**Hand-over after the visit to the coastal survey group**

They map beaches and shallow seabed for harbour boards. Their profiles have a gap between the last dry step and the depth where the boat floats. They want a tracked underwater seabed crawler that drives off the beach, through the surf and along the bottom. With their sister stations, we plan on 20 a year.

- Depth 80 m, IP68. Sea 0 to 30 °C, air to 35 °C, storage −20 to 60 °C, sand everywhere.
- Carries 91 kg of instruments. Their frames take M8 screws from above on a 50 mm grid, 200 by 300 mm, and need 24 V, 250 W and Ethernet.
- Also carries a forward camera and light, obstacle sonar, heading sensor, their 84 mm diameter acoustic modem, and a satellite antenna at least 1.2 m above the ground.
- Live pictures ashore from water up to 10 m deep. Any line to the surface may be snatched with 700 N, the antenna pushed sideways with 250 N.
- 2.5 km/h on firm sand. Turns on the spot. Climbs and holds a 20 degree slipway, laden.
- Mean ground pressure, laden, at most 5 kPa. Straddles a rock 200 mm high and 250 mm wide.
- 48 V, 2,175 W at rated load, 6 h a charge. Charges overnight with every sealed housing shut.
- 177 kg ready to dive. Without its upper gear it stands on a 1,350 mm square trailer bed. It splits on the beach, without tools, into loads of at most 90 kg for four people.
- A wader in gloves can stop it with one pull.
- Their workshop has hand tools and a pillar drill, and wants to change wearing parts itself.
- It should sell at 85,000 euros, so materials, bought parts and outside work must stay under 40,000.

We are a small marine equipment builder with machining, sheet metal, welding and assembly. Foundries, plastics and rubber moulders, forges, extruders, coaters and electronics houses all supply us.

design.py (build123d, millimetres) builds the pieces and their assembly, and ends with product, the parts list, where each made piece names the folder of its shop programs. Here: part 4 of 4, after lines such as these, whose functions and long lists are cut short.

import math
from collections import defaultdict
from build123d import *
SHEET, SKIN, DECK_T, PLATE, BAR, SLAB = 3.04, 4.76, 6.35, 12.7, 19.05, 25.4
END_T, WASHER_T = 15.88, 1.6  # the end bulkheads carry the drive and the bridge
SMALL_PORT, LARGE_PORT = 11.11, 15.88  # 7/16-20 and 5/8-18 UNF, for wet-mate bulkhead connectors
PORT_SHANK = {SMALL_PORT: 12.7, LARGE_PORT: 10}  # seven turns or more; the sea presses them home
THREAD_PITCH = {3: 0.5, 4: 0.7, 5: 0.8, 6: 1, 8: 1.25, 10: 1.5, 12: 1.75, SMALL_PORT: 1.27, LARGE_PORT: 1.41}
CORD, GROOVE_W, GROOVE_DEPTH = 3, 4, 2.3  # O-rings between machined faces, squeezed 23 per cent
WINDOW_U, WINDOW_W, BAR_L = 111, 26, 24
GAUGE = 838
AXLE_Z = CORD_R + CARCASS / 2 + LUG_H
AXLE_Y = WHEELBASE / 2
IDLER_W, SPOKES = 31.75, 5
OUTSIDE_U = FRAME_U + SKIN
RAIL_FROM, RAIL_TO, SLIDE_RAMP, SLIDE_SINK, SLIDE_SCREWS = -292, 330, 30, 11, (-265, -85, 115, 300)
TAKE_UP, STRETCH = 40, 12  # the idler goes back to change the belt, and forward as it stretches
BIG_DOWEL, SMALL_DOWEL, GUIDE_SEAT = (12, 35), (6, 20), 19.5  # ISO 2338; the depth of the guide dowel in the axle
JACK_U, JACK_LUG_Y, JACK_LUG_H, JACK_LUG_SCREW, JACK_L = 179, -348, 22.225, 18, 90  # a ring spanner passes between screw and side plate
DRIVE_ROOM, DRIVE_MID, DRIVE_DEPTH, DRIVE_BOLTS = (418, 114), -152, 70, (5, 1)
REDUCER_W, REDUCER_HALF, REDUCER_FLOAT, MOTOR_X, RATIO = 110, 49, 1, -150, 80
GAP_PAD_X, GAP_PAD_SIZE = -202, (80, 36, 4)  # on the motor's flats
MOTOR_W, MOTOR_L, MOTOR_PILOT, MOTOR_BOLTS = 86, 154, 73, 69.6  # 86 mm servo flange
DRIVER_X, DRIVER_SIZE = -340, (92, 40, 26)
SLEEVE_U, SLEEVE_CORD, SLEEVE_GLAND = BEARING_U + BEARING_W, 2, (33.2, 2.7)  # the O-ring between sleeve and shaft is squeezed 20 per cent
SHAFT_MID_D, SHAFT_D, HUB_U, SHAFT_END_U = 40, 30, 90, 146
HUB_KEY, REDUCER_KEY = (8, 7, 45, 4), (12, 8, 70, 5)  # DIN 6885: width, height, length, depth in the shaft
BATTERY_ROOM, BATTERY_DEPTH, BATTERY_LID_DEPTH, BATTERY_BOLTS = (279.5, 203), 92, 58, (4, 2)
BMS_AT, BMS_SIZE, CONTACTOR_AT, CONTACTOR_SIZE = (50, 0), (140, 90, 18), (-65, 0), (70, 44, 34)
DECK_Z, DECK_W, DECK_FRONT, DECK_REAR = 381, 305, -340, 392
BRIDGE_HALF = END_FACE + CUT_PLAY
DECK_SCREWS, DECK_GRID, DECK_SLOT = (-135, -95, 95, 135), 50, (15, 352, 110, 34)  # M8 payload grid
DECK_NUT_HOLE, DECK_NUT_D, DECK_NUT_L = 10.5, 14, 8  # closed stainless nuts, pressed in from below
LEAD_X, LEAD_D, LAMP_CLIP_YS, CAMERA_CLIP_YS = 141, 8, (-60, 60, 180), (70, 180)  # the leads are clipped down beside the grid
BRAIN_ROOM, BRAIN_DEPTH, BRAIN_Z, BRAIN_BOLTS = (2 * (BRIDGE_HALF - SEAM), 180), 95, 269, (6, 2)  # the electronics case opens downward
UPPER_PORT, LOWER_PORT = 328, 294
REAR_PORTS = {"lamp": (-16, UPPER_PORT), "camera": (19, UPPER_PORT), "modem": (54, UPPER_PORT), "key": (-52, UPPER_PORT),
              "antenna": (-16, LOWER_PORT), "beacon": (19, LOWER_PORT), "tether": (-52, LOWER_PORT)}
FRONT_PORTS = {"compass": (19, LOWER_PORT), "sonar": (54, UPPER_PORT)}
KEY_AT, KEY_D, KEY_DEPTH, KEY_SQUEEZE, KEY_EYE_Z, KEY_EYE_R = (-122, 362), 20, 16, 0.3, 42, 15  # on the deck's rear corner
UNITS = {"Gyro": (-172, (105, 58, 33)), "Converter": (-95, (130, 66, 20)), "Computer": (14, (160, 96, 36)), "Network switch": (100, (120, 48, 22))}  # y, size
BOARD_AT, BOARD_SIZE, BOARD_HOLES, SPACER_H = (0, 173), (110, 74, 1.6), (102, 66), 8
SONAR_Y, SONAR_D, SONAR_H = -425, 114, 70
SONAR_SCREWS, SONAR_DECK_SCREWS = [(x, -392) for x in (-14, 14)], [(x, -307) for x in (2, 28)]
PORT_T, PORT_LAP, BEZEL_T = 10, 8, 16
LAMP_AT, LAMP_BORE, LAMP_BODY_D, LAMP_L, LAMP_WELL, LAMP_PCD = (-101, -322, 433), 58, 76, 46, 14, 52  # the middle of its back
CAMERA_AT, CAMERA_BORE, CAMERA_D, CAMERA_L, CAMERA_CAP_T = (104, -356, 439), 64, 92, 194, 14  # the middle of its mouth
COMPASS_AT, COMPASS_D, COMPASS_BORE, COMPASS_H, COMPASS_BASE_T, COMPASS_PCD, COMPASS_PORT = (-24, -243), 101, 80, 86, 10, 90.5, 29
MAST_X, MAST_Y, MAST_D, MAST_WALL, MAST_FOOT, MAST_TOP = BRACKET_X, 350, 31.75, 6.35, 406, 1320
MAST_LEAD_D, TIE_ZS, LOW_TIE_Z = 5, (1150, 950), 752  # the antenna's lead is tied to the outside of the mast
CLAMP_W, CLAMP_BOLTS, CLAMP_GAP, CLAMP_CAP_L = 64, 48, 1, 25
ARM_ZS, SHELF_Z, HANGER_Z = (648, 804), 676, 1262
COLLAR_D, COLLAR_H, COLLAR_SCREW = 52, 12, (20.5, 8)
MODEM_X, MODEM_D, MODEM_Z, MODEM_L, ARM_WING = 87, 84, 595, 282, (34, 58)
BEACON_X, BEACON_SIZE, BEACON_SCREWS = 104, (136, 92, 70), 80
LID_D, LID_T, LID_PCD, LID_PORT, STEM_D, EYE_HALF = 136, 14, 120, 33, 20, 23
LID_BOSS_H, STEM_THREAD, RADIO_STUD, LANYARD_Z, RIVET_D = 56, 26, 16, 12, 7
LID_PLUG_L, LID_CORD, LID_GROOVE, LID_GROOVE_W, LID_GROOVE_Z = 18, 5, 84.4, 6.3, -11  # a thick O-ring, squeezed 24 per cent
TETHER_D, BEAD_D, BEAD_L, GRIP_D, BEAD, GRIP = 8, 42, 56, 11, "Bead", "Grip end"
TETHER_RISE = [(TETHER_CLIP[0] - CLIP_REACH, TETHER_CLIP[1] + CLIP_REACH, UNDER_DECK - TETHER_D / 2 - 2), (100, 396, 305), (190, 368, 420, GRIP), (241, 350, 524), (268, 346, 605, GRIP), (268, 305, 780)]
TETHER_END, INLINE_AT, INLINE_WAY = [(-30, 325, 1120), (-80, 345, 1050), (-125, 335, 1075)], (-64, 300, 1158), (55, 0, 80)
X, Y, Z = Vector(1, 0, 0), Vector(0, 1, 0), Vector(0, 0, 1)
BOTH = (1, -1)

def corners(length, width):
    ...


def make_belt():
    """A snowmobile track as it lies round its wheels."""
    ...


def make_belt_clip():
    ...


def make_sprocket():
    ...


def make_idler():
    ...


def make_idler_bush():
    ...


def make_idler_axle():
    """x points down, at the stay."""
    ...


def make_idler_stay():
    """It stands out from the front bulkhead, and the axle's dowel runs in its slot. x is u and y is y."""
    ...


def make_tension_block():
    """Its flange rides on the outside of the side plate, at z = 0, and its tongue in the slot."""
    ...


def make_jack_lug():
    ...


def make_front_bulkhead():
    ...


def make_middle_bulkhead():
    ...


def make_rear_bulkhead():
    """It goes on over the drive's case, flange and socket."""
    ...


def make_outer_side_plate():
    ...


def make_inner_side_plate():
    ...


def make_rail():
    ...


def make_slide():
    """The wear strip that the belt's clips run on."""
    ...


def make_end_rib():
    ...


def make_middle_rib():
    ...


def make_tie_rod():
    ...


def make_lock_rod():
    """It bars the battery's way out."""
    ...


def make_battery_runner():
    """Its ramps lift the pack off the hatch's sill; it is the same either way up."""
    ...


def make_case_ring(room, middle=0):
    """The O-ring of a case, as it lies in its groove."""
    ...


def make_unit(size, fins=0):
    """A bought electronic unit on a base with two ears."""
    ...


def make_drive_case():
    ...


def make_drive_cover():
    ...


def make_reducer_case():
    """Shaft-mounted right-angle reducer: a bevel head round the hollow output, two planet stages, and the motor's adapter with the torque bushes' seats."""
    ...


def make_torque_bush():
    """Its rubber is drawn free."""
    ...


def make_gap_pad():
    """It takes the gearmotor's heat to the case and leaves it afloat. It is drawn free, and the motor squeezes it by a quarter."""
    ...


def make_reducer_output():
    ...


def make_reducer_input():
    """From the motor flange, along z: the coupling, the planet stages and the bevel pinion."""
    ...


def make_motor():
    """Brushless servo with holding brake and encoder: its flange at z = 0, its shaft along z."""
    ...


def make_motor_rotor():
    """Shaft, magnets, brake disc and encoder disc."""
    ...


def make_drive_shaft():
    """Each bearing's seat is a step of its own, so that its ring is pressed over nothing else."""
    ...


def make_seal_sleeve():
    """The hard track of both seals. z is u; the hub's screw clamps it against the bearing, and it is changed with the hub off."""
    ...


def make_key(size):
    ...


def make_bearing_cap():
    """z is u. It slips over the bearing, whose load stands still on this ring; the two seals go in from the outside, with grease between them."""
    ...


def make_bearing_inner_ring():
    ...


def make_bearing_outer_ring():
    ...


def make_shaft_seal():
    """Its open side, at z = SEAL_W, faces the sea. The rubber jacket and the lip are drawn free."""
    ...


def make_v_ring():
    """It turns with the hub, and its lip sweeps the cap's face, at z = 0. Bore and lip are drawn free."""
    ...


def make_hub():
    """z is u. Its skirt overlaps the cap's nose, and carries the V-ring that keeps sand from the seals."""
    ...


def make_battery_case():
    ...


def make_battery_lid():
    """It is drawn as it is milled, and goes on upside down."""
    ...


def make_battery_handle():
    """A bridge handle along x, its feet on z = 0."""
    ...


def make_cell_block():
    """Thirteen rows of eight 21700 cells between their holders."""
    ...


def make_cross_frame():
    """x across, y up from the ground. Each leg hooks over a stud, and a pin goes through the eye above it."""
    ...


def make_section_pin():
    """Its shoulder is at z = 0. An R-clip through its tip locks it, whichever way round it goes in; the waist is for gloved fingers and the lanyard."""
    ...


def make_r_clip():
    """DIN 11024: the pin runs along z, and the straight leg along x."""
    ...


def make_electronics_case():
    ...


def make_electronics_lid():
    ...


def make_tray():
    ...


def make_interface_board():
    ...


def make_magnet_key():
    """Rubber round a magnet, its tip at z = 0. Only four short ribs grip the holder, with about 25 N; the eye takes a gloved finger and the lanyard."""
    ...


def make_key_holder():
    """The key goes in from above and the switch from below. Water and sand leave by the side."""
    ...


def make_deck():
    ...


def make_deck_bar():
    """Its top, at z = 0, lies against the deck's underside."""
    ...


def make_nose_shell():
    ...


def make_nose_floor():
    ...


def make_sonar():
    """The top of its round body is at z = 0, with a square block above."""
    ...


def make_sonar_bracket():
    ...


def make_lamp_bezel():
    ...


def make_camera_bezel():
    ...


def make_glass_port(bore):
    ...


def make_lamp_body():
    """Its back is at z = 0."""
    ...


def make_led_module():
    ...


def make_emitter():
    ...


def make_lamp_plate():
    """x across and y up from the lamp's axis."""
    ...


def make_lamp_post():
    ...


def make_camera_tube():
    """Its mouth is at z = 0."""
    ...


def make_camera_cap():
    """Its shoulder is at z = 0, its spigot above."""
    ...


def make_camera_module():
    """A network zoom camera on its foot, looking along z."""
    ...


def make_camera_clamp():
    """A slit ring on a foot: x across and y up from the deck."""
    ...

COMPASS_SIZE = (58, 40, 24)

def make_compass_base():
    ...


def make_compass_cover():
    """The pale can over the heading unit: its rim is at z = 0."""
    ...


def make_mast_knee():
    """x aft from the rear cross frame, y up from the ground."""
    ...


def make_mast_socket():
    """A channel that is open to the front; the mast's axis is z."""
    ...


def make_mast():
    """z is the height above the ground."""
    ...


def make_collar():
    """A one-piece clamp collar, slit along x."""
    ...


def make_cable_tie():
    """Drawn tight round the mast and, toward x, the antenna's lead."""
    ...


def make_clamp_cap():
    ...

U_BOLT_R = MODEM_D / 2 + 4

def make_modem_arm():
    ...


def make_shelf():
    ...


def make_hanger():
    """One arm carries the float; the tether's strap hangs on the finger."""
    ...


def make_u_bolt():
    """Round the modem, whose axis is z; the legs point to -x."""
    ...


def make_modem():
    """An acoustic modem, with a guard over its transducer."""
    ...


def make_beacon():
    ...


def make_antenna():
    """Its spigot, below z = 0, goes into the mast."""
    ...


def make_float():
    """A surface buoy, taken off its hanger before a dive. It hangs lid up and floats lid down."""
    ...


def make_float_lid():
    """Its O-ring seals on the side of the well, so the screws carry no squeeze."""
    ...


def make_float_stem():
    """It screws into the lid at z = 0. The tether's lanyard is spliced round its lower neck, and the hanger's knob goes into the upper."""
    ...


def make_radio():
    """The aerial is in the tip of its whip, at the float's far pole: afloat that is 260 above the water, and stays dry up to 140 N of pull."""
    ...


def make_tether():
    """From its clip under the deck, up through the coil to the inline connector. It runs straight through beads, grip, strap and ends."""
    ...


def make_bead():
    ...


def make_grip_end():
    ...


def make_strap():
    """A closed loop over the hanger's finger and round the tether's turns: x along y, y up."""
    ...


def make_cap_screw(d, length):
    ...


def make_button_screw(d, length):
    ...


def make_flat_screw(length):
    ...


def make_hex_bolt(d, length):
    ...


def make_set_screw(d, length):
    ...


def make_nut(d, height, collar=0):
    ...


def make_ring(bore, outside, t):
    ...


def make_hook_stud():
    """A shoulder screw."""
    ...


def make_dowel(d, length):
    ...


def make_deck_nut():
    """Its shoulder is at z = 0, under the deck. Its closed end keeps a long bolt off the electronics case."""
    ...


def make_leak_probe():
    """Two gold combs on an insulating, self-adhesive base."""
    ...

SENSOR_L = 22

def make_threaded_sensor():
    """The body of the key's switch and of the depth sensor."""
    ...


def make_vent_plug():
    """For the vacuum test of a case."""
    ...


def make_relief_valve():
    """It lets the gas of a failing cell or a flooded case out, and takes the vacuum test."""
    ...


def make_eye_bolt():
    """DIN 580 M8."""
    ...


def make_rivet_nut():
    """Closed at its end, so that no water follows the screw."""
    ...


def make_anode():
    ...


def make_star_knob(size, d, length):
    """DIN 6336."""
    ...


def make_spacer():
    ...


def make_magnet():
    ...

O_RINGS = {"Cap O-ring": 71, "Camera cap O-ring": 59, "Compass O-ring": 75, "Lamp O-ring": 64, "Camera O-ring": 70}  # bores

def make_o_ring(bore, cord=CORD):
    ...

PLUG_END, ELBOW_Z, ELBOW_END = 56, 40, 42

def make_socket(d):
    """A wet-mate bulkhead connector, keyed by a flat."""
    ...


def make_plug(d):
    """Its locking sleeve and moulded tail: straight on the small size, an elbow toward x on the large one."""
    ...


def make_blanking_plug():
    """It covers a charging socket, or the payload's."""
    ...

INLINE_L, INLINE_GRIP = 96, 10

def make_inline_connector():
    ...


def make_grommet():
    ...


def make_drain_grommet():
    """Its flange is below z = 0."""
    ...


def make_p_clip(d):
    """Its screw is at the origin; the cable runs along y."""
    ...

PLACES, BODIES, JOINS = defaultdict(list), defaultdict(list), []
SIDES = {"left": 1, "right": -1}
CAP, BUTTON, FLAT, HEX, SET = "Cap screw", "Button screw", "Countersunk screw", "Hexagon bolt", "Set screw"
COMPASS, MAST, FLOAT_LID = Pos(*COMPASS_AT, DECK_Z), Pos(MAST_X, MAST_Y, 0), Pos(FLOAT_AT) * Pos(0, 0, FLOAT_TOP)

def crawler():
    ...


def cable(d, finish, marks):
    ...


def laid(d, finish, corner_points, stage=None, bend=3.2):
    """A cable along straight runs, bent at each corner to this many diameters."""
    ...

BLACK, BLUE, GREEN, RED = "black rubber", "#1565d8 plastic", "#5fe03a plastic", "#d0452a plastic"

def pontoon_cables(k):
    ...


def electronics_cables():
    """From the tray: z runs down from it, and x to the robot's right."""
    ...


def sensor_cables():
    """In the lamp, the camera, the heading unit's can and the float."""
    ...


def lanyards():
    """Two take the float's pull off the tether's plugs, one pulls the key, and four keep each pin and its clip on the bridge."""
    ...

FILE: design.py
def outer_cables():
    rear, front = BRIDGE_HALF + PLUG_END, -BRIDGE_HALF - PLUG_END

    def through_slot(name, height):
        """Down through the deck's slot to a rear port."""
        x, z = REAR_PORTS[name]
        y = DECK_SLOT[1] + (-9 if z == UPPER_PORT else 9)
        return [(x, y, height), (x, y, z), (x, rear, z)]

    lamp_end, camera_end = Vector(LAMP_AT) + Y * PLUG_END, Vector(CAMERA_AT) + Y * (CAMERA_L + CAMERA_CAP_T + PLUG_END)
    compass_end, sonar_end = Vector(COMPASS_AT[0], COMPASS_AT[1] - COMPASS_PORT, DECK_Z - PLUG_END), Vector(0, SONAR_Y, DECK_Z - SONAR_H)
    (cx, cz), (sx, sz) = FRONT_PORTS["compass"], FRONT_PORTS["sonar"]
    (tx, tz), (kx, kz), (vx, vz) = (REAR_PORTS[name] for name in ("tether", "key", "camera"))
    inline_end, float_end = Vector(INLINE_AT) + Vector(INLINE_WAY).normalized() * INLINE_L, (FLOAT_LID * Pos(LID_PORT, 0, LID_T + PLUG_END)).position
    clipped, snug, wide = DECK_Z + LEAD_D / 2 + 2, (MAST_D + MAST_LEAD_D) / 2, CLAMP_W / 2 + MAST_LEAD_D  # on the deck; from the mast's axis, at a tie and past a clamp
    down_the_mast = [(29, 0, MAST_TOP + 4), (29, 0, MAST_TOP - 6), (wide, 0, HANGER_Z + 34), (wide, 0, HANGER_Z - 10), (snug, 0, TIE_ZS[0] + 40), (snug, 0, TIE_ZS[1] - 20), (17, 17, 885),
                     (0, wide, ARM_ZS[1] + 40), (0, wide, ARM_ZS[1] - 2), (0, snug, LOW_TIE_Z + 8), (0, snug, LOW_TIE_Z - 8), (0, wide, SHELF_Z + 28), (22, 64, 670), (56, 64, 615), (45, 46, 578), (0, 34, 556), (-50, 24, 538)]
    beacon = Vector(MAST_X - BEACON_X + 30, MAST_Y + BEACON_SIZE[1] / 2, SHELF_Z + 24)
    return [
        cable(TETHER_D, GREEN, [((tx, rear, tz), Y), ((tx, 345, tz), Y), ((tx - 4, 392, 338), (0, 0.3, 1)), (Vector(TETHER_RISE[0]) - X * 25, X), (TETHER_RISE[0], X)]),  # slack
        laid(5, BLACK, [(*KEY_AT, DECK_Z - SENSOR_L), (*KEY_AT, kz), (kx, 345, kz), (kx, rear, kz)]),
        laid(6, BLUE, [inline_end, inline_end + Vector(INLINE_WAY).normalized() * 75, (float_end.X, 400, 1305), (float_end.X, float_end.Y, 1305), float_end], bend=6),
        laid(LEAD_D, BLUE, [lamp_end, lamp_end + Y * 50, (-LEAD_X, -120, clipped), (-LEAD_X, 225, clipped), (REAR_PORTS["lamp"][0], 260, 490), *through_slot("lamp", 490)], bend=3.5),
        cable(LEAD_D, BLUE, [(camera_end, Y), ((112, -20, 470), (0.3, 0.8, 0.5)), ((165, 15, 462), (0.8, 0, -0.6)), ((188, 10, 422), (-0.1, 0, -1)), ((158, 20, 392), (-1, 0.6, -0.2)),
                             ((LEAD_X, CAMERA_CLIP_YS[0] - 12, clipped), Y), ((LEAD_X, CAMERA_CLIP_YS[1] + 12, clipped), Y), ((124, 238, 445), (-0.3, 0.2, 1)), ((80, 260, 503), (-1, 0.4, 0.1)),
                             ((25, 320, 460), (-0.2, 0.6, -0.8)), ((vx, DECK_SLOT[1] - 9, 395), -Z), ((vx, DECK_SLOT[1] - 9, vz + 27), -Z), ((vx, rear + 18, vz), -Y), ((vx, rear, vz), -Y)]),
        laid(6, BLACK, [(MAST_X + MODEM_X - 20, MAST_Y - 20, MODEM_Z), (MAST_X + MODEM_X - 20, MAST_Y - 20, MODEM_Z - 14), (125, 310, 528), (72, 310, 470), *through_slot("modem", 425)], bend=4),
        laid(MAST_LEAD_D, BLACK, [MAST.position + p for p in down_the_mast] + through_slot("antenna", 450)),
        laid(MAST_LEAD_D, BLACK, [beacon, beacon + Y * 30, (MAST_X - 10, MAST_Y + 48, 650), (MAST_X - 8, MAST_Y + 44, 545), (60, 385, 490), *through_slot("beacon", 420)], bend=4),
        laid(6, BLACK, [compass_end, (compass_end.X, compass_end.Y, cz - 14), (compass_end.X, -345, cz - 14), (cx, -345, cz), (cx, front, cz)]),
        laid(6, BLACK, [sonar_end, (0, SONAR_Y, 280), (sx, -385, 280), (sx, -335, sz), (sx, front, sz)])]


def copies(piece, shape):
    return [place * shape for place in PLACES[piece]]


def made(piece, material, finish):
    return {piece: {"folder": piece.lower().replace(" ", "_"), "material": material, "finish": finish}}


def thread(male, d, start, end):
    return {"male": male, "d": d, "pitch": THREAD_PITCH[d], "from": list(start), "to": list(end)}


def bought(name, material, finish, grams=None, threads=None, **more):
    return {"bought": name, "material": material, "finish": finish, **({"grams": grams} if grams else {}), **({"threads": threads} if threads else {}), **more}


if __name__ == "__main__":
    robot = crawler()
    assembly = Compound(children=[
        *copies("Belt", make_belt()),  # Belt
        *copies("Belt clip", make_belt_clip()),  # Belt clip
        *copies("Electronics case", make_electronics_case()),  # Electronics case
        *copies("Tray", make_tray()),  # Tray
        *copies("Gyro", make_unit(UNITS["Gyro"][1])),  # Gyro
        *copies("Converter", make_unit(UNITS["Converter"][1])),  # Converter
        *copies("Computer", make_unit(UNITS["Computer"][1])),  # Computer
        *copies("Network switch", make_unit(UNITS["Network switch"][1])),  # Network switch
        *copies("Spacer", make_spacer()),  # Spacer
        *copies("Interface board", make_interface_board()),  # Interface board
        *copies("Signal socket", make_socket(SMALL_PORT)),  # Signal socket
        *copies("Power socket", make_socket(LARGE_PORT)),  # Power socket
        *copies("Vent plug", make_vent_plug()),  # Vent plug
        *copies("Depth sensor", make_threaded_sensor()),  # Depth sensor
        *copies("Leak probe", make_leak_probe()),  # Leak probe
        *copies("Electronics O-ring", make_case_ring(BRAIN_ROOM)),  # Electronics O-ring
        *copies("Electronics lid", make_electronics_lid()),  # Electronics lid
        *copies("Cross frame", make_cross_frame()),  # Cross frame
        *copies("Signal plug", make_plug(SMALL_PORT)),  # Signal plug
        *copies("Nose shell", make_nose_shell()),  # Nose shell
        *copies("Nose floor", make_nose_floor()),  # Nose floor
        *copies("Drain grommet", make_drain_grommet()),  # Drain grommet
        *copies("Lock nut M6", make_nut(6, 5.2, 1.8)),  # Lock nut M6
        *copies("Mast knee", make_mast_knee()),  # Mast knee
        *copies("Anode", make_anode()),  # Anode
        *copies("Tether clip", make_p_clip(TETHER_D)),  # Tether clip
        *copies("Deck", make_deck()),  # Deck
        *copies("Deck nut", make_deck_nut()),  # Deck nut
        *copies("Deck bar", make_deck_bar()),  # Deck bar
        *copies("Lead clip", make_p_clip(LEAD_D)),  # Lead clip
        *copies("Key holder", make_key_holder()),  # Key holder
        *copies("Key switch", make_threaded_sensor()),  # Key switch
        *copies("Lamp post", make_lamp_post()),  # Lamp post
        *copies("Camera clamp", make_camera_clamp()),  # Camera clamp
        *copies("Mast socket", make_mast_socket()),  # Mast socket
        *copies("Washer M8", make_ring(8.4, 16, WASHER_T)),  # Washer M8
        *copies("Eye bolt", make_eye_bolt()),  # Eye bolt
        *copies("Compass base", make_compass_base()),  # Compass base
        *copies("Compass O-ring", make_o_ring(O_RINGS["Compass O-ring"])),  # Compass O-ring
        *copies("Heading unit", make_unit(COMPASS_SIZE)),  # Heading unit
        *copies("Compass cover", make_compass_cover()),  # Compass cover
        *copies("Sonar", make_sonar()),  # Sonar
        *copies("Sonar bracket", make_sonar_bracket()),  # Sonar bracket
        *copies("Lamp body", make_lamp_body()),  # Lamp body
        *copies("LED module", make_led_module()),  # LED module
        *copies("LED emitter", make_emitter()),  # LED emitter
        *copies("Lamp O-ring", make_o_ring(O_RINGS["Lamp O-ring"])),  # Lamp O-ring
        *copies("Lamp glass", make_glass_port(LAMP_BORE)),  # Lamp glass
        *copies("Lamp bezel", make_lamp_bezel()),  # Lamp bezel
        *copies("Lamp plate", make_lamp_plate()),  # Lamp plate
        *copies("Camera tube", make_camera_tube()),  # Camera tube
        *copies("Camera O-ring", make_o_ring(O_RINGS["Camera O-ring"])),  # Camera O-ring
        *copies("Camera glass", make_glass_port(CAMERA_BORE)),  # Camera glass
        *copies("Camera bezel", make_camera_bezel()),  # Camera bezel
        *copies("Camera cap", make_camera_cap()),  # Camera cap
        *copies("Camera cap O-ring", make_o_ring(O_RINGS["Camera cap O-ring"])),  # Camera cap O-ring
        *copies("Camera module", make_camera_module()),  # Camera module
        *copies("Drive case", make_drive_case()),  # Drive case
        *copies("Seam dowel", make_dowel(*SMALL_DOWEL)),  # Seam dowel
        *copies("Dowel", make_dowel(*BIG_DOWEL)),  # Dowel
        *copies("Torque bush", make_torque_bush()),  # Torque bush
        *copies("Gap pad", make_gap_pad()),  # Gap pad
        *copies("Reducer", make_reducer_case()),  # Reducer
        *copies("Reducer output", make_reducer_output()),  # Reducer output
        *copies("Reducer input", make_reducer_input()),  # Reducer input
        *copies("Motor", make_motor()),  # Motor
        *copies("Motor rotor", make_motor_rotor()),  # Motor rotor
        *copies("Drive O-ring", make_case_ring(DRIVE_ROOM, DRIVE_MID)),  # Drive O-ring
        *copies("Drive cover", make_drive_cover()),  # Drive cover
        *copies("Motor controller", make_unit(DRIVER_SIZE)),  # Motor controller
        *copies("Drive shaft", make_drive_shaft()),  # Drive shaft
        *copies("Reducer key", make_key(REDUCER_KEY)),  # Reducer key
        *copies("Bearing cap", make_bearing_cap()),  # Bearing cap
        *copies("Bearing outer ring", make_bearing_outer_ring()),  # Bearing outer ring
        *copies("Bearing inner ring", make_bearing_inner_ring()),  # Bearing inner ring
        *copies("Cap O-ring", make_o_ring(O_RINGS["Cap O-ring"])),  # Cap O-ring
        *copies("Shaft seal", make_shaft_seal()),  # Shaft seal
        *copies("Seal sleeve", make_seal_sleeve()),  # Seal sleeve
        *copies("Sleeve O-ring", make_o_ring(SHAFT_D, SLEEVE_CORD)),  # Sleeve O-ring
        *copies("V-ring", make_v_ring()),  # V-ring
        *copies("Hub key", make_key(HUB_KEY)),  # Hub key
        *copies("Hub", make_hub()),  # Hub
        *copies("Sprocket", make_sprocket()),  # Sprocket
        *copies("Sprocket sleeve", make_ring(8.4, 12, SLAB)),  # Sprocket sleeve
        *copies("Hub washer", make_ring(13, 35, 5)),  # Hub washer
        *copies("Rear bulkhead", make_rear_bulkhead()),  # Rear bulkhead
        *copies("Rail", make_rail()),  # Rail
        *copies("Middle bulkhead", make_middle_bulkhead()),  # Middle bulkhead
        *copies("Battery runner", make_battery_runner()),  # Battery runner
        *copies("Runner sleeve", make_ring(6.2, 8, IDLER_W)),  # Runner sleeve
        *copies("Washer M6", make_ring(6.4, 12, WASHER_T)),  # Washer M6
        *copies("Front bulkhead", make_front_bulkhead()),  # Front bulkhead
        *copies("Slide", make_slide()),  # Slide
        *copies("Slide sleeve", make_ring(6.2, 8, BAR - SLIDE_SINK)),  # Slide sleeve
        *copies("Power plug", make_plug(LARGE_PORT)),  # Power plug
        *copies("Inner side plate", make_inner_side_plate()),  # Inner side plate
        *copies("Jack lug", make_jack_lug()),  # Jack lug
        *copies("Grommet", make_grommet()),  # Grommet
        *copies("Power cable clip", make_p_clip(10)),  # Power cable clip
        *copies("Tension block", make_tension_block()),  # Tension block
        *copies("Nut M10", make_nut(10, 8.4)),  # Nut M10
        *copies("Idler axle", make_idler_axle()),  # Idler axle
        *copies("Idler", make_idler()),  # Idler
        *copies("Idler bush", make_idler_bush()),  # Idler bush
        *copies("Idler stay", make_idler_stay()),  # Idler stay
        *copies("Outer side plate", make_outer_side_plate()),  # Outer side plate
        *copies("Middle rib", make_middle_rib()),  # Middle rib
        *copies("Tie rod", make_tie_rod()),  # Tie rod
        *copies("End rib", make_end_rib()),  # End rib
        *copies("Hook stud", make_hook_stud()),  # Hook stud
        *copies("Battery case", make_battery_case()),  # Battery case
        *copies("Cell block", make_cell_block()),  # Cell block
        *copies("Battery O-ring", make_case_ring(BATTERY_ROOM)),  # Battery O-ring
        *copies("Battery lid", make_battery_lid()),  # Battery lid
        *copies("Battery protection", make_unit(BMS_SIZE)),  # Battery protection
        *copies("Contactor", make_unit(CONTACTOR_SIZE)),  # Contactor
        *copies("Relief valve", make_relief_valve()),  # Relief valve
        *copies("Battery handle", make_battery_handle()),  # Battery handle
        *copies("Blanking plug", make_blanking_plug()),  # Blanking plug
        *copies("Lock rod", make_lock_rod()),  # Lock rod
        *copies("Section pin", make_section_pin()),  # Section pin
        *copies("R-clip", make_r_clip()),  # R-clip
        *copies("Mast", make_mast()),  # Mast
        *copies("Collar", make_collar()),  # Collar
        *copies("Shelf", make_shelf()),  # Shelf
        *copies("Clamp cap", make_clamp_cap()),  # Clamp cap
        *copies("Modem arm", make_modem_arm()),  # Modem arm
        *copies("Hanger", make_hanger()),  # Hanger
        *copies("Modem", make_modem()),  # Modem
        *copies("U-bolt", make_u_bolt()),  # U-bolt
        *copies("Lock nut M8", make_nut(8, 6.8, 2.4)),  # Lock nut M8
        *copies("Beacon", make_beacon()),  # Beacon
        *copies("Antenna", make_antenna()),  # Antenna
        *copies("Cable tie", make_cable_tie()),  # Cable tie
        *copies("Mast knob", make_star_knob(40, 8, 50)),  # Mast knob
        *copies("Float", make_float()),  # Float
        *copies("Rivet nut", make_rivet_nut()),  # Rivet nut
        *copies("Float lid", make_float_lid()),  # Float lid
        *copies("Float O-ring", make_o_ring(int(LID_GROOVE), LID_CORD)),  # Float O-ring
        *copies("Float stem", make_float_stem()),  # Float stem
        *copies("Radio", make_radio()),  # Radio
        *copies("Float knob", make_star_knob(32, 6, 16)),  # Float knob
        *copies("Tether", make_tether()),  # Tether
        *copies("Strap", make_strap()),  # Strap
        *copies("Bead", make_bead()),  # Bead
        *copies("Grip end", make_grip_end()),  # Grip end
        *copies("Inline connector", make_inline_connector()),  # Inline connector
        *copies("Magnet", make_magnet()),  # Magnet
        *copies("Magnet key", make_magnet_key()),  # Magnet key
        *copies("Button screw M5x8", make_button_screw(5, 8)),  # Button screw M5x8
        *copies("Button screw M6x20", make_button_screw(6, 20)),  # Button screw M6x20
        *copies("Button screw M6x40", make_button_screw(6, 40)),  # Button screw M6x40
        *copies("Button screw M8x16", make_button_screw(8, 16)),  # Button screw M8x16
        *copies("Button screw M8x40", make_button_screw(8, 40)),  # Button screw M8x40
        *copies("Cap screw M3x6", make_cap_screw(3, 6)),  # Cap screw M3x6
        *copies("Cap screw M3x10", make_cap_screw(3, 10)),  # Cap screw M3x10
        *copies("Cap screw M4x10", make_cap_screw(4, 10)),  # Cap screw M4x10
        *copies("Cap screw M4x12", make_cap_screw(4, 12)),  # Cap screw M4x12
        *copies("Cap screw M4x20", make_cap_screw(4, 20)),  # Cap screw M4x20
        *copies("Cap screw M4x25", make_cap_screw(4, 25)),  # Cap screw M4x25
        *copies("Cap screw M5x16", make_cap_screw(5, 16)),  # Cap screw M5x16
        *copies("Cap screw M5x20", make_cap_screw(5, 20)),  # Cap screw M5x20
        *copies("Cap screw M5x25", make_cap_screw(5, 25)),  # Cap screw M5x25
        *copies("Cap screw M5x30", make_cap_screw(5, 30)),  # Cap screw M5x30
        *copies("Cap screw M6x12", make_cap_screw(6, 12)),  # Cap screw M6x12
        *copies("Cap screw M6x16", make_cap_screw(6, 16)),  # Cap screw M6x16
        *copies("Cap screw M6x20", make_cap_screw(6, 20)),  # Cap screw M6x20
        *copies("Cap screw M6x25", make_cap_screw(6, 25)),  # Cap screw M6x25
        *copies("Cap screw M6x40", make_cap_screw(6, 40)),  # Cap screw M6x40
        *copies("Cap screw M8x25", make_cap_screw(8, 25)),  # Cap screw M8x25
        *copies("Cap screw M8x35", make_cap_screw(8, 35)),  # Cap screw M8x35
        *copies("Cap screw M8x50", make_cap_screw(8, 50)),  # Cap screw M8x50
        *copies("Cap screw M10x30", make_cap_screw(10, 30)),  # Cap screw M10x30
        *copies("Cap screw M10x45", make_cap_screw(10, 45)),  # Cap screw M10x45
        *copies("Countersunk screw M6x20", make_flat_screw(20)),  # Countersunk screw M6x20
        *copies("Countersunk screw M6x25", make_flat_screw(25)),  # Countersunk screw M6x25
        *copies("Hexagon bolt M10x90", make_hex_bolt(10, 90)),  # Hexagon bolt M10x90
        *copies("Hexagon bolt M12x25", make_hex_bolt(12, 25)),  # Hexagon bolt M12x25
        *copies("Set screw M5x6", make_set_screw(5, 6)),  # Set screw M5x6
    ])

    ALLOY, STEEL, BRIGHT, DARK = "aluminium 6061-T6", "stainless steel 316", "stainless steel", "#1c1d20"
    ANODISED = ["Front bulkhead", "Middle bulkhead", "Rear bulkhead", "Outer side plate", "Inner side plate", "Rail", "End rib", "Middle rib", "Tie rod", "Lock rod",
                "Tension block", "Jack lug", "Drive case", "Drive cover", "Bearing cap", "Hub", "Battery case", "Battery lid", "Cross frame", "Electronics case",
                "Electronics lid", "Lamp body", "Lamp bezel", "Lamp plate", "Lamp post", "Camera tube", "Camera bezel", "Camera cap", "Camera clamp",
                "Mast knee", "Mast socket", "Mast", "Clamp cap", "Modem arm", "Shelf", "Hanger", "Float stem", "Idler stay", "Key holder", "Deck bar"]
    MADE = [(ANODISED, ALLOY, f"{DARK} anodised"), (["Deck", "Tray", "Sonar bracket", "Compass base", "Compass cover"], ALLOY, "aluminium"),
            (["Nose shell", "Nose floor"], "aluminium 5052-H32", f"{DARK} paint"), (["Drive shaft", "Idler axle", "Section pin"], STEEL, BRIGHT), (["Seal sleeve"], STEEL, "chrome"),
            (["Sprocket", "Slide", "Battery runner"], "HDPE", "black plastic"), (["Idler"], "HDPE", "#d8d4c8 plastic"), (["Float"], "HDPE", "#ff5a14 plastic"),
            (["Float lid"], "acetal (POM)", "#8a2a20 plastic"), (["Magnet key"], "rubber", BLACK), (["Interface board"], "FR4", "green plastic")]
    STANDARDS = {CAP: "ISO4762", BUTTON: "ISO7380", FLAT: "ISO10642", HEX: "ISO4017", SET: "ISO4026", "Nut": "ISO4032", "Lock nut": "ISO7040", "Washer": "ISO7089"}
    TRACK = "rubber snowmobile track 381 x 2688, pitch 64, with its clips"  # a belt maker moulds it to this length
    REDUCER = f"right-angle planetary reducer {RATIO}:1, hollow output 40, shaft-mounted, 170 N m rated, 260 peak"
    SERVO = "brushless servo motor 48 V 750 W, 86 frame, 2.4 N m at 3000 rpm, 4000 rpm top, with encoder, winding thermistor and spring-applied brake 2.5 N m, 48 V 12 W"
    BEARING, LIGHT = "ball bearing 6007-2RS C3, 35 x 62 x 14", "LED light engine 24 V 20 W with driver, thermal fold-back and three emitters"
    FEET = lambda points, z, depth: [thread(False, 6, (x, y, z), (x, y, z + depth)) for x, y in points]
    SHANK = lambda d, length: [thread(True, d, (0, 0, 0), (0, 0, -length))]
    # Every screw that has no lock nut and holds no anode goes in with medium threadlocker, which also keeps the sea from between stainless and aluminium.
    pieces = {name: spec for names, material, finish in MADE for piece in names for name, spec in made(piece, material, finish).items()}
    pieces |= {name: bought(f"{STANDARDS[name.rpartition(' ')[0]]} {name.rpartition(' ')[2]}", STEEL, BRIGHT) for name in PLACES if name.rpartition(" ")[0] in STANDARDS}
    pieces |= {name: bought(f"ORING {bore}x{CORD}", "rubber NBR", BLACK) for name, bore in O_RINGS.items()}
    pieces |= {
        "Belt": bought(TRACK, "rubber", "#3a3a3c rubber", 10500, flexible=True),
        "Belt clip": bought(TRACK, "stainless steel 304", BRIGHT),
        "Idler bush": bought("flanged plain bush 25 x 28 x 16.5, flange 35, plastic", "acetal (POM)", "#d8d4c8 plastic", 3.74),
        "Reducer": bought(REDUCER, ALLOY, "aluminium", 3300, [thread(False, 6, (MOTOR_X, y, z), (MOTOR_X + 18, y, z)) for y, z in corners(MOTOR_BOLTS, MOTOR_BOLTS)]),
        "Reducer output": bought(REDUCER, "alloy steel 42CrMo4", "steel", 1400),
        "Reducer input": bought(REDUCER, "alloy steel 42CrMo4", "steel", 900),
        "Motor": bought(SERVO, ALLOY, "black paint", 2650),
        "Motor rotor": bought(SERVO, "steel C45", "steel", 900),
        "Motor controller": bought("brushless servo controller 48 V, 20 A, 40 A peak, CAN, brake output, and inputs for encoder, thermistor, enable and leak probe", ALLOY, "black paint", 190),
        "Bearing outer ring": bought(BEARING, "bearing steel 100Cr6", "steel", 105),
        "Bearing inner ring": bought(BEARING, "bearing steel 100Cr6", "steel", 50),
        "Shaft seal": bought("high-pressure rotary shaft seal 40 x 55 x 7, type TCV, nbr, stainless spring, 10 bar", "rubber NBR", BLACK, 11),
        "Sleeve O-ring": bought(f"ORING {SHAFT_D}x{SLEEVE_CORD}", "rubber NBR", BLACK),
        "V-ring": bought("V-ring VA 70, nbr", "rubber NBR", BLACK),
        "Torque bush": bought("rubber torque-arm bush 12 x 22 x 18, 80 Shore A", "rubber NBR", BLACK),
        "Gap pad": bought("soft thermal gap pad {} x {} x {}, silicone, 3 W/mK, self-adhesive on one side".format(*GAP_PAD_SIZE), "silicone", "#8fa3b8 rubber", 35),
        "Dowel": bought("ISO2338 {}x{}".format(*BIG_DOWEL), STEEL, BRIGHT),
        "Seam dowel": bought("ISO2338 {}x{}".format(*SMALL_DOWEL), STEEL, BRIGHT),
        "Leak probe": bought("self-adhesive leak probe 24 x 10, two contacts, 5 V", "FR4", "green plastic", 1.5),
        "Hub key": bought("parallel key DIN6885 A 8 x 7 x 45", STEEL, BRIGHT),
        "Reducer key": bought("parallel key DIN6885 A 12 x 8 x 70", STEEL, BRIGHT),
        "Hub washer": bought("thick washer DIN6340 M12, 35 x 5", STEEL, BRIGHT),
        "Sprocket sleeve": bought("spacer sleeve 12 x 8.4 x 25.4, stainless", STEEL, BRIGHT),
        "Runner sleeve": bought("spacer sleeve 8 x 6.2 x 31.75, stainless", STEEL, BRIGHT),
        "Slide sleeve": bought("spacer sleeve 8 x 6.2 x 8, stainless", STEEL, BRIGHT),
        "Drain grommet": bought("push-in rubber grommet for a 20 mm hole, 3 mm panel", "rubber", "#b8b4a4 rubber"),
        "Drive O-ring": bought("O-ring 340 x 3, NBR 70", "rubber NBR", BLACK),
        "Battery O-ring": bought("O-ring 305 x 3, NBR 70", "rubber NBR", BLACK),

        "Electronics O-ring": bought("O-ring 390 x 3, NBR 70", "rubber NBR", BLACK),
        "Float O-ring": bought(f"ORING {int(LID_GROOVE)}x{LID_CORD}", "rubber NBR", BLACK),
        "Cell block": bought("lithium cell block 13S8P of 21700 cells, 48 V 40 Ah, with thermistor", "steel DC01", "#2f6fb0 plastic", 7800),
        "Battery protection": bought("battery protection board 13S, 48 V 60 A, with charging port, contactor driver, and inputs for thermistor, interlock loop and leak probe", ALLOY, "#b02a20 paint", 280),
        "Contactor": bought("DC contactor 48 V 100 A with 40 A and 15 A fused outlets, precharge and auxiliary contact, coil 48 V 3 W", "PA6-GF30", "black plastic", 190),
        "Battery handle": bought("bridge handle, 117 centres, for M6, glass-filled polyamide, 1.5 kN", "PA6-GF30", "black plastic"),
        "Blanking plug": bought("wet-mate blanking plug with locking sleeve, for the 5/8-18 connector", "rubber CR", BLACK, 20),
        "Key switch": bought("sealed reed switch 7/16-20, two contacts with 1 kohm each, 5 V, moulded lead, rated to 300 m", STEEL, BRIGHT, 30, SHANK(SMALL_PORT, PORT_SHANK[SMALL_PORT])),
        "Depth sensor": bought("pressure sensor 0 to 20 bar, 7/16-20 with face O-ring, serial, 24 V 0.2 W", STEEL, BRIGHT, 35, SHANK(SMALL_PORT, PORT_SHANK[SMALL_PORT])),
        "Gyro": bought("single-axis fibre-optic gyro 24 V 3 W", ALLOY, "#c8a850 paint", 270),
        "Converter": bought("isolated DC converter 48 V to 24 V 350 W, two diode-coupled inputs, fused payload outlet, 48 V auxiliary outlet", ALLOY, "aluminium", 350),
        "Computer": bought("fanless navigation computer 24 V 25 W, with isolated CAN and serial ports", ALLOY, "black paint", 650),
        "Network switch": bought("Ethernet switch, 8 ports with fused power outlets, 24 V 5 W", ALLOY, "#305090 paint", 160),
        "Heading unit": bought("attitude and heading unit 24 V 1 W", ALLOY, "#d06018 paint", 60),
        "Sonar": bought("sonar head 24 V 5 W, rated to 300 m, with threaded inserts", "acetal (POM)", "black plastic", 1000, FEET([(x, y - SONAR_Y) for x, y in SONAR_SCREWS], 0, -12)),
        "LED module": bought(LIGHT, ALLOY, "#404246 paint", 55),
        "LED emitter": bought(LIGHT, "silicone", "#e8dc50 plastic", 0.5),
        "Lamp glass": bought(f"toughened sight glass {LAMP_BORE + 2 * PORT_LAP} x {PORT_T}", "glass", "clear"),
        "Camera glass": bought(f"toughened sight glass {CAMERA_BORE + 2 * PORT_LAP} x {PORT_T}", "glass", "clear"),
        "Camera module": bought("network zoom camera module 24 V 5 W", ALLOY, "#55585e paint", 260),
        "Modem": bought("acoustic modem 24 V 20 W, rated to 300 m", "acetal (POM)", "black plastic", 2100),
        "U-bolt": bought("U-bolt M8 for 84 mm", STEEL, BRIGHT, None, [thread(True, 8, (ARM_WING[0] - MODEM_X - 12, k * U_BOLT_R, 0), (ARM_WING[0] - MODEM_X + 18, k * U_BOLT_R, 0)) for k in BOTH]),
        "Beacon": bought("submersible radio beacon 24 V 2 W, with threaded inserts", "ABS", "black plastic", 600, FEET([(k * BEACON_SCREWS / 2, 0) for k in BOTH], 0, 12)),
        "Antenna": bought("submersible active GNSS antenna with receiver, 24 V 1 W", "acetal (POM)", "black plastic", 180),
        "Radio": bought("2.4 GHz network radio with raised-feed whip antenna, 24 V 6 W", "ABS", "white plastic", 190, [thread(True, 8, (0, 0, 0), (0, 0, RADIO_STUD))]),
        "Bead": bought("cable float 42 x 56, for 8 mm cable, closed-cell", "PVC", "#3f7fe0 plastic", 14),
        "Grip end": bought("woven cable grip for 8 mm, 3 kN, with its two sleeves", "rubber", BLACK, 12),
        "Eye bolt": bought("eye bolt DIN580 M8, stainless", STEEL, BRIGHT, None, SHANK(8, 13)),
        "Strap": bought("webbing hook-and-loop strap 38 mm", "fabric", "black plastic", 20, flexible=True),
        "Inline connector": bought("wet-mate inline connector pair with strain eye, 8 contacts, 300 V 5 A", "rubber CR", BLACK, 60),
        "Signal socket": bought("wet-mate bulkhead connector 7/16-20 with face O-ring, 8 contacts, 300 V 5 A", STEEL, BRIGHT, 28, SHANK(SMALL_PORT, PORT_SHANK[SMALL_PORT])),
        "Power socket": bought("wet-mate bulkhead connector 5/8-18 with face O-ring, 2 x 50 A and 4 signal contacts", STEEL, BRIGHT, 60, SHANK(LARGE_PORT, PORT_SHANK[LARGE_PORT])),
        "Signal plug": bought("wet-mate cable plug with locking sleeve, 8 contacts, 300 V 5 A", "rubber CR", BLACK, 20),
        "Power plug": bought("wet-mate elbow plug with locking sleeve, 2 x 50 A and 4 signal contacts", "rubber CR", BLACK, 55),
        "Grommet": bought("push-in rubber grommet for a 35 mm hole, 5 mm panel", "rubber", BLACK),
        "Power cable clip": bought("P-clip 10 mm, stainless, rubber lined", STEEL, BRIGHT, 6),
        "Tether clip": bought("P-clip 8 mm, stainless, rubber lined", STEEL, BRIGHT, 5),
        "Lead clip": bought("P-clip 8 mm, stainless, rubber lined", STEEL, BRIGHT, 5),
        "Cable tie": bought("cable tie 4.8 x 200, nylon, 220 N", "PA6", "black plastic", 1.45, flexible=True),
        "Collar": bought("one-piece clamp collar, bore 31.75, 52 x 12, aluminium", ALLOY, "aluminium", None, [thread(False, 5, (COLLAR_SCREW[0], -0.8, COLLAR_H / 2), (COLLAR_SCREW[0], -14, COLLAR_H / 2))]),
        "Deck nut": bought("closed-end press-in nut M8, knurled shank 10.5 x 6, stainless", STEEL, BRIGHT, None, [thread(False, 8, (0, 0, DECK_T - 0.35), (0, 0, 1.5 - DECK_NUT_L))]),
        "Hook stud": bought("shoulder screw ISO7379 12 x 16, M10", STEEL, BRIGHT, None, SHANK(10, 16)),
        "R-clip": bought("R-clip 3.2 mm, for 12 to 16 mm pin, DIN11024, stainless A2", "stainless spring steel 301", BRIGHT, 8.9, flexible=True),
        "Tether": bought("tether cable 8 mm, 15 m, four pairs with aramid braid, 24 V 3 A", "rubber", GREEN, 900, flexible=True),
        "Vent plug": bought("screw plug 7/16-20 with O-ring, stainless", STEEL, BRIGHT, None, SHANK(SMALL_PORT, 9)),
        "Relief valve": bought("pressure relief valve 7/16-20 with O-ring, opens at 0.7 bar, stainless", STEEL, BRIGHT, None, SHANK(SMALL_PORT, 9)),
        "Anode": bought("zinc disc anode 44 x 12", "zinc", "zinc"),
        "Mast knob": bought("star knob 40, M8x50 stainless stud, DIN 6336", "PA6-GF30", "black plastic", 36, SHANK(8, 50)),
        "Float knob": bought("star knob 32, M6x16 stainless stud, DIN 6336", "PA6-GF30", "black plastic", 15, SHANK(6, 16)),
        "Spacer": bought("hexagon standoff M3 x 8, male and female", "brass C360", "brass", None, SHANK(3, 6) + [thread(False, 3, (0, 0, SPACER_H), (0, 0, SPACER_H - 6))]),
        "Rivet nut": bought("closed-end rivet nut M5, knurled, with seal under its head", STEEL, BRIGHT, None, [thread(False, 5, (0, 0, -7), (0, 0, -18))]),
        "Magnet": bought("samarium-cobalt disc magnet 12 x 10, for sea water", "samarium cobalt", "steel", 9.4),
    }

    pieces["Jack lug"]["threads"] = [thread(False, 10, (-SLAB / 2, 0, JACK_U - OUTSIDE_U), (SLAB / 2, 0, JACK_U - OUTSIDE_U))]
    pieces["Float stem"]["threads"] = SHANK(10, STEM_THREAD)
    pieces["Float lid"]["threads"] = [thread(False, 10, (0, 0, LID_BOSS_H), (0, 0, LID_BOSS_H - STEM_THREAD - 2.5))]

    joints, couples, stops, drives = [], [], [], []
    for n, (side, k) in enumerate(SIDES.items(), 1):
        place = lambda u, y: [k * (GAUGE / 2 + u), y, AXLE_Z]
        jacks = {f"{side} {name} jack": (j, 2 * n - (j < 0)) for name, j in (("inner", -1), ("outer", 1))}
        turns = 360 * TAKE_UP / THREAD_PITCH[10]
        joints += [{"name": f"{side} drive", "type": "hinge", "on": "frame", "moves": f"{side} drive", "at": place(0, AXLE_Y), "axis": [1, 0, 0]},
                   {"name": f"{side} motor", "type": "hinge", "on": "frame", "moves": f"{side} motor", "at": place(0, AXLE_Y + MOTOR_X), "axis": [0, 1, 0]}]
        joints += [{"name": name, "type": "screw", "on": "frame", "moves": name, "at": place(j * JACK_U, JACK_LUG_Y), "axis": [0, 1, 0], "pitch": THREAD_PITCH[10],
                    "range": [0, turns], "holds_by": [f"Nut M10-{i}", f"Jack lug-{i}"]} for name, (j, i) in jacks.items()]
        joints += [{"name": f"{side} tensioner", "type": "slide", "on": "frame", "moves": f"{side} tensioner", "at": place(0, -AXLE_Y), "axis": [0, 1, 0],
                    "range": [0, TAKE_UP], "after": {name: turns for name in jacks}, "holds_by": [f"Belt-{n}", f"Idler-{2 * n}"]}]
        stops += [{"joint": f"{side} tensioner", "at": 0, "between": [f"Idler-{2 * n}", f"Belt-{n}"]},
                  {"joint": f"{side} tensioner", "at": TAKE_UP, "between": [f"Tension block-{2 * n}", f"{HEX} M10x{JACK_L}-{2 * n}"]}]
        couples += [{"follows": f"{side} motor", "drive": f"{side} drive", "ratio": RATIO, "between": [f"Reducer input-{n}", f"Reducer output-{n}"], "unit": True}]
        for name, j in (("outer", 1), ("inner", -1)):
            wheel, i = f"{side} {name} idler", 2 * n - (j > 0)
            joints += [{"name": wheel, "type": "hinge", "on": f"{side} tensioner", "moves": wheel, "at": place(j * WINDOW_U, -AXLE_Y), "axis": [1, 0, 0]}]
            couples += [{"follows": wheel, "drive": f"{side} drive", "between": [f"Idler-{i}", f"Sprocket-{i}"], "belt": f"Belt-{n}"}]
        # 2.4 N m through 80:1 at 85 per cent; the controller limits the peak to the reducer's. The top speed is 2.8 km/h.
        # The brake holds 2.5 N m x 80 = 200 N m a side; the laden crawler on a 20 degree ramp asks 75.
        drives += [{"joint": f"{side} drive", "by": [f"Motor-{n}", f"Motor rotor-{n}"], "rated": 160, "peak": 260, "speed": 294, "brake": True}]

    product = {
        "name": "Tracked underwater seabed crawler",
        "yearly": 20,
        "pieces": pieces,
        "bodies": {"frame": [], **{name: members for name, members in BODIES.items() if name != "frame"}},
        "joins": JOINS,
        "joints": joints,
        "stops": stops,
        "couples": couples,
        "drives": drives,
        "rolls": {"along": [0, -1, 0], "wheels": [["left drive", "Sprocket-1"], ["right drive", "Sprocket-3"]]},
        "tools": [{"on": "Deck-1", "at": [0, DECK_GRID, DECK_Z], "payload_kg": 91}],
        "carries": [{"on": ["Deck-1"], "newtons": 893}],
        # Traction, 48 V, 19 A rated and 32 A peak a side: cell block > protection > contactor and 40 A fuse > power lead > motor controller > motor, and back to the protection.
        #   The controller reads the motor's encoder and the case's leak probe, and feeds the brake's coil, 0.25 A. Its CAN and enable pairs run in the power lead.
        #   It folds the current back when the winding's thermistor passes 100 C, as it may in a long, hard pull out of the water.
        #   When that leaves 90 N m at the drive shaft, it closes the brake before it lets the torque go, and waits until the winding is at 80 C and a new start command comes to both.
        #   Both sides' CAN pairs meet at the computer as one bus. A controller that misses the other's heartbeat for 0.1 s, or reads in it that the other
        #   has braked for a fault or heat, stops its belt, closes its brake and waits for a new start command.
        # Hotel, 48 V: the same contactor and a 15 A fuse in each pack > bridge lead > converter, and from its auxiliary outlet the interface board. The bridge lead also carries CAN and the key's loop.
        # Instruments, 24 V, 4 A from the converter: computer, gyro and network switch; the switch's outlets feed lamp, camera, modem, antenna, beacon and the float's radio,
        #   and the computer's ports the sonar, the heading unit and the depth sensor.
        # Payload, 24 V, 250 W: the converter's fused outlet > the blanked socket in the electronics case's left wall, and back. Its four signal contacts go to the switch's last port.
        # Logic, 5 V, 0.5 A from the interface board's regulator: the case's leak probe and the supply monitor, which report to the computer.
        # Charging, 54.6 V, 10 A: the socket in each pack's hatch > the protection's charging port, which gives nothing back.
        # Stop: each pack's protection drives its contactor only while it sees 1 kohm in its own 5 V loop: bridge lead > interface board > one of the key switch's two reeds.
        #   Pulling the key or its lanyard, or an unplugged, cut, shorted or flooded lead, opens the contactor; its auxiliary contact drops the controller's enable, and the brake's springs close.
        #   Water in the electronics case makes the board short both loops, and water in a pack trips that pack; either stays off until the key has been drawn. No lead is then live.
        # There are no fans. The tether's coil is a piece, not one of these cables, and carries the radio's supply and data
        "cables": [*pontoon_cables(1), *pontoon_cables(-1), *electronics_cables(), *sensor_cables(), *outer_cables(), *lanyards()],
        "order": robot.steps,
        "show": [{"light": True, "seconds": 0.5}, {"move": {"roll": 1000}, "seconds": 3}, {"move": {"roll": 0}, "seconds": 2.5}],
        "spec": {"grams": 177000, "size": [1219, 1219, None], "volts": 48, "watts": 2175, "ip": 68, "run_hours": 6,
                 "loads": [{"joint": "left drive", "newton_metres": 260}, {"on": "Eye bolt-1", "newtons": 700, "way": [0, 0.7, 0.7]}, {"on": "Antenna-1", "newtons": 250, "way": [1, 0, 0]}]},
    }
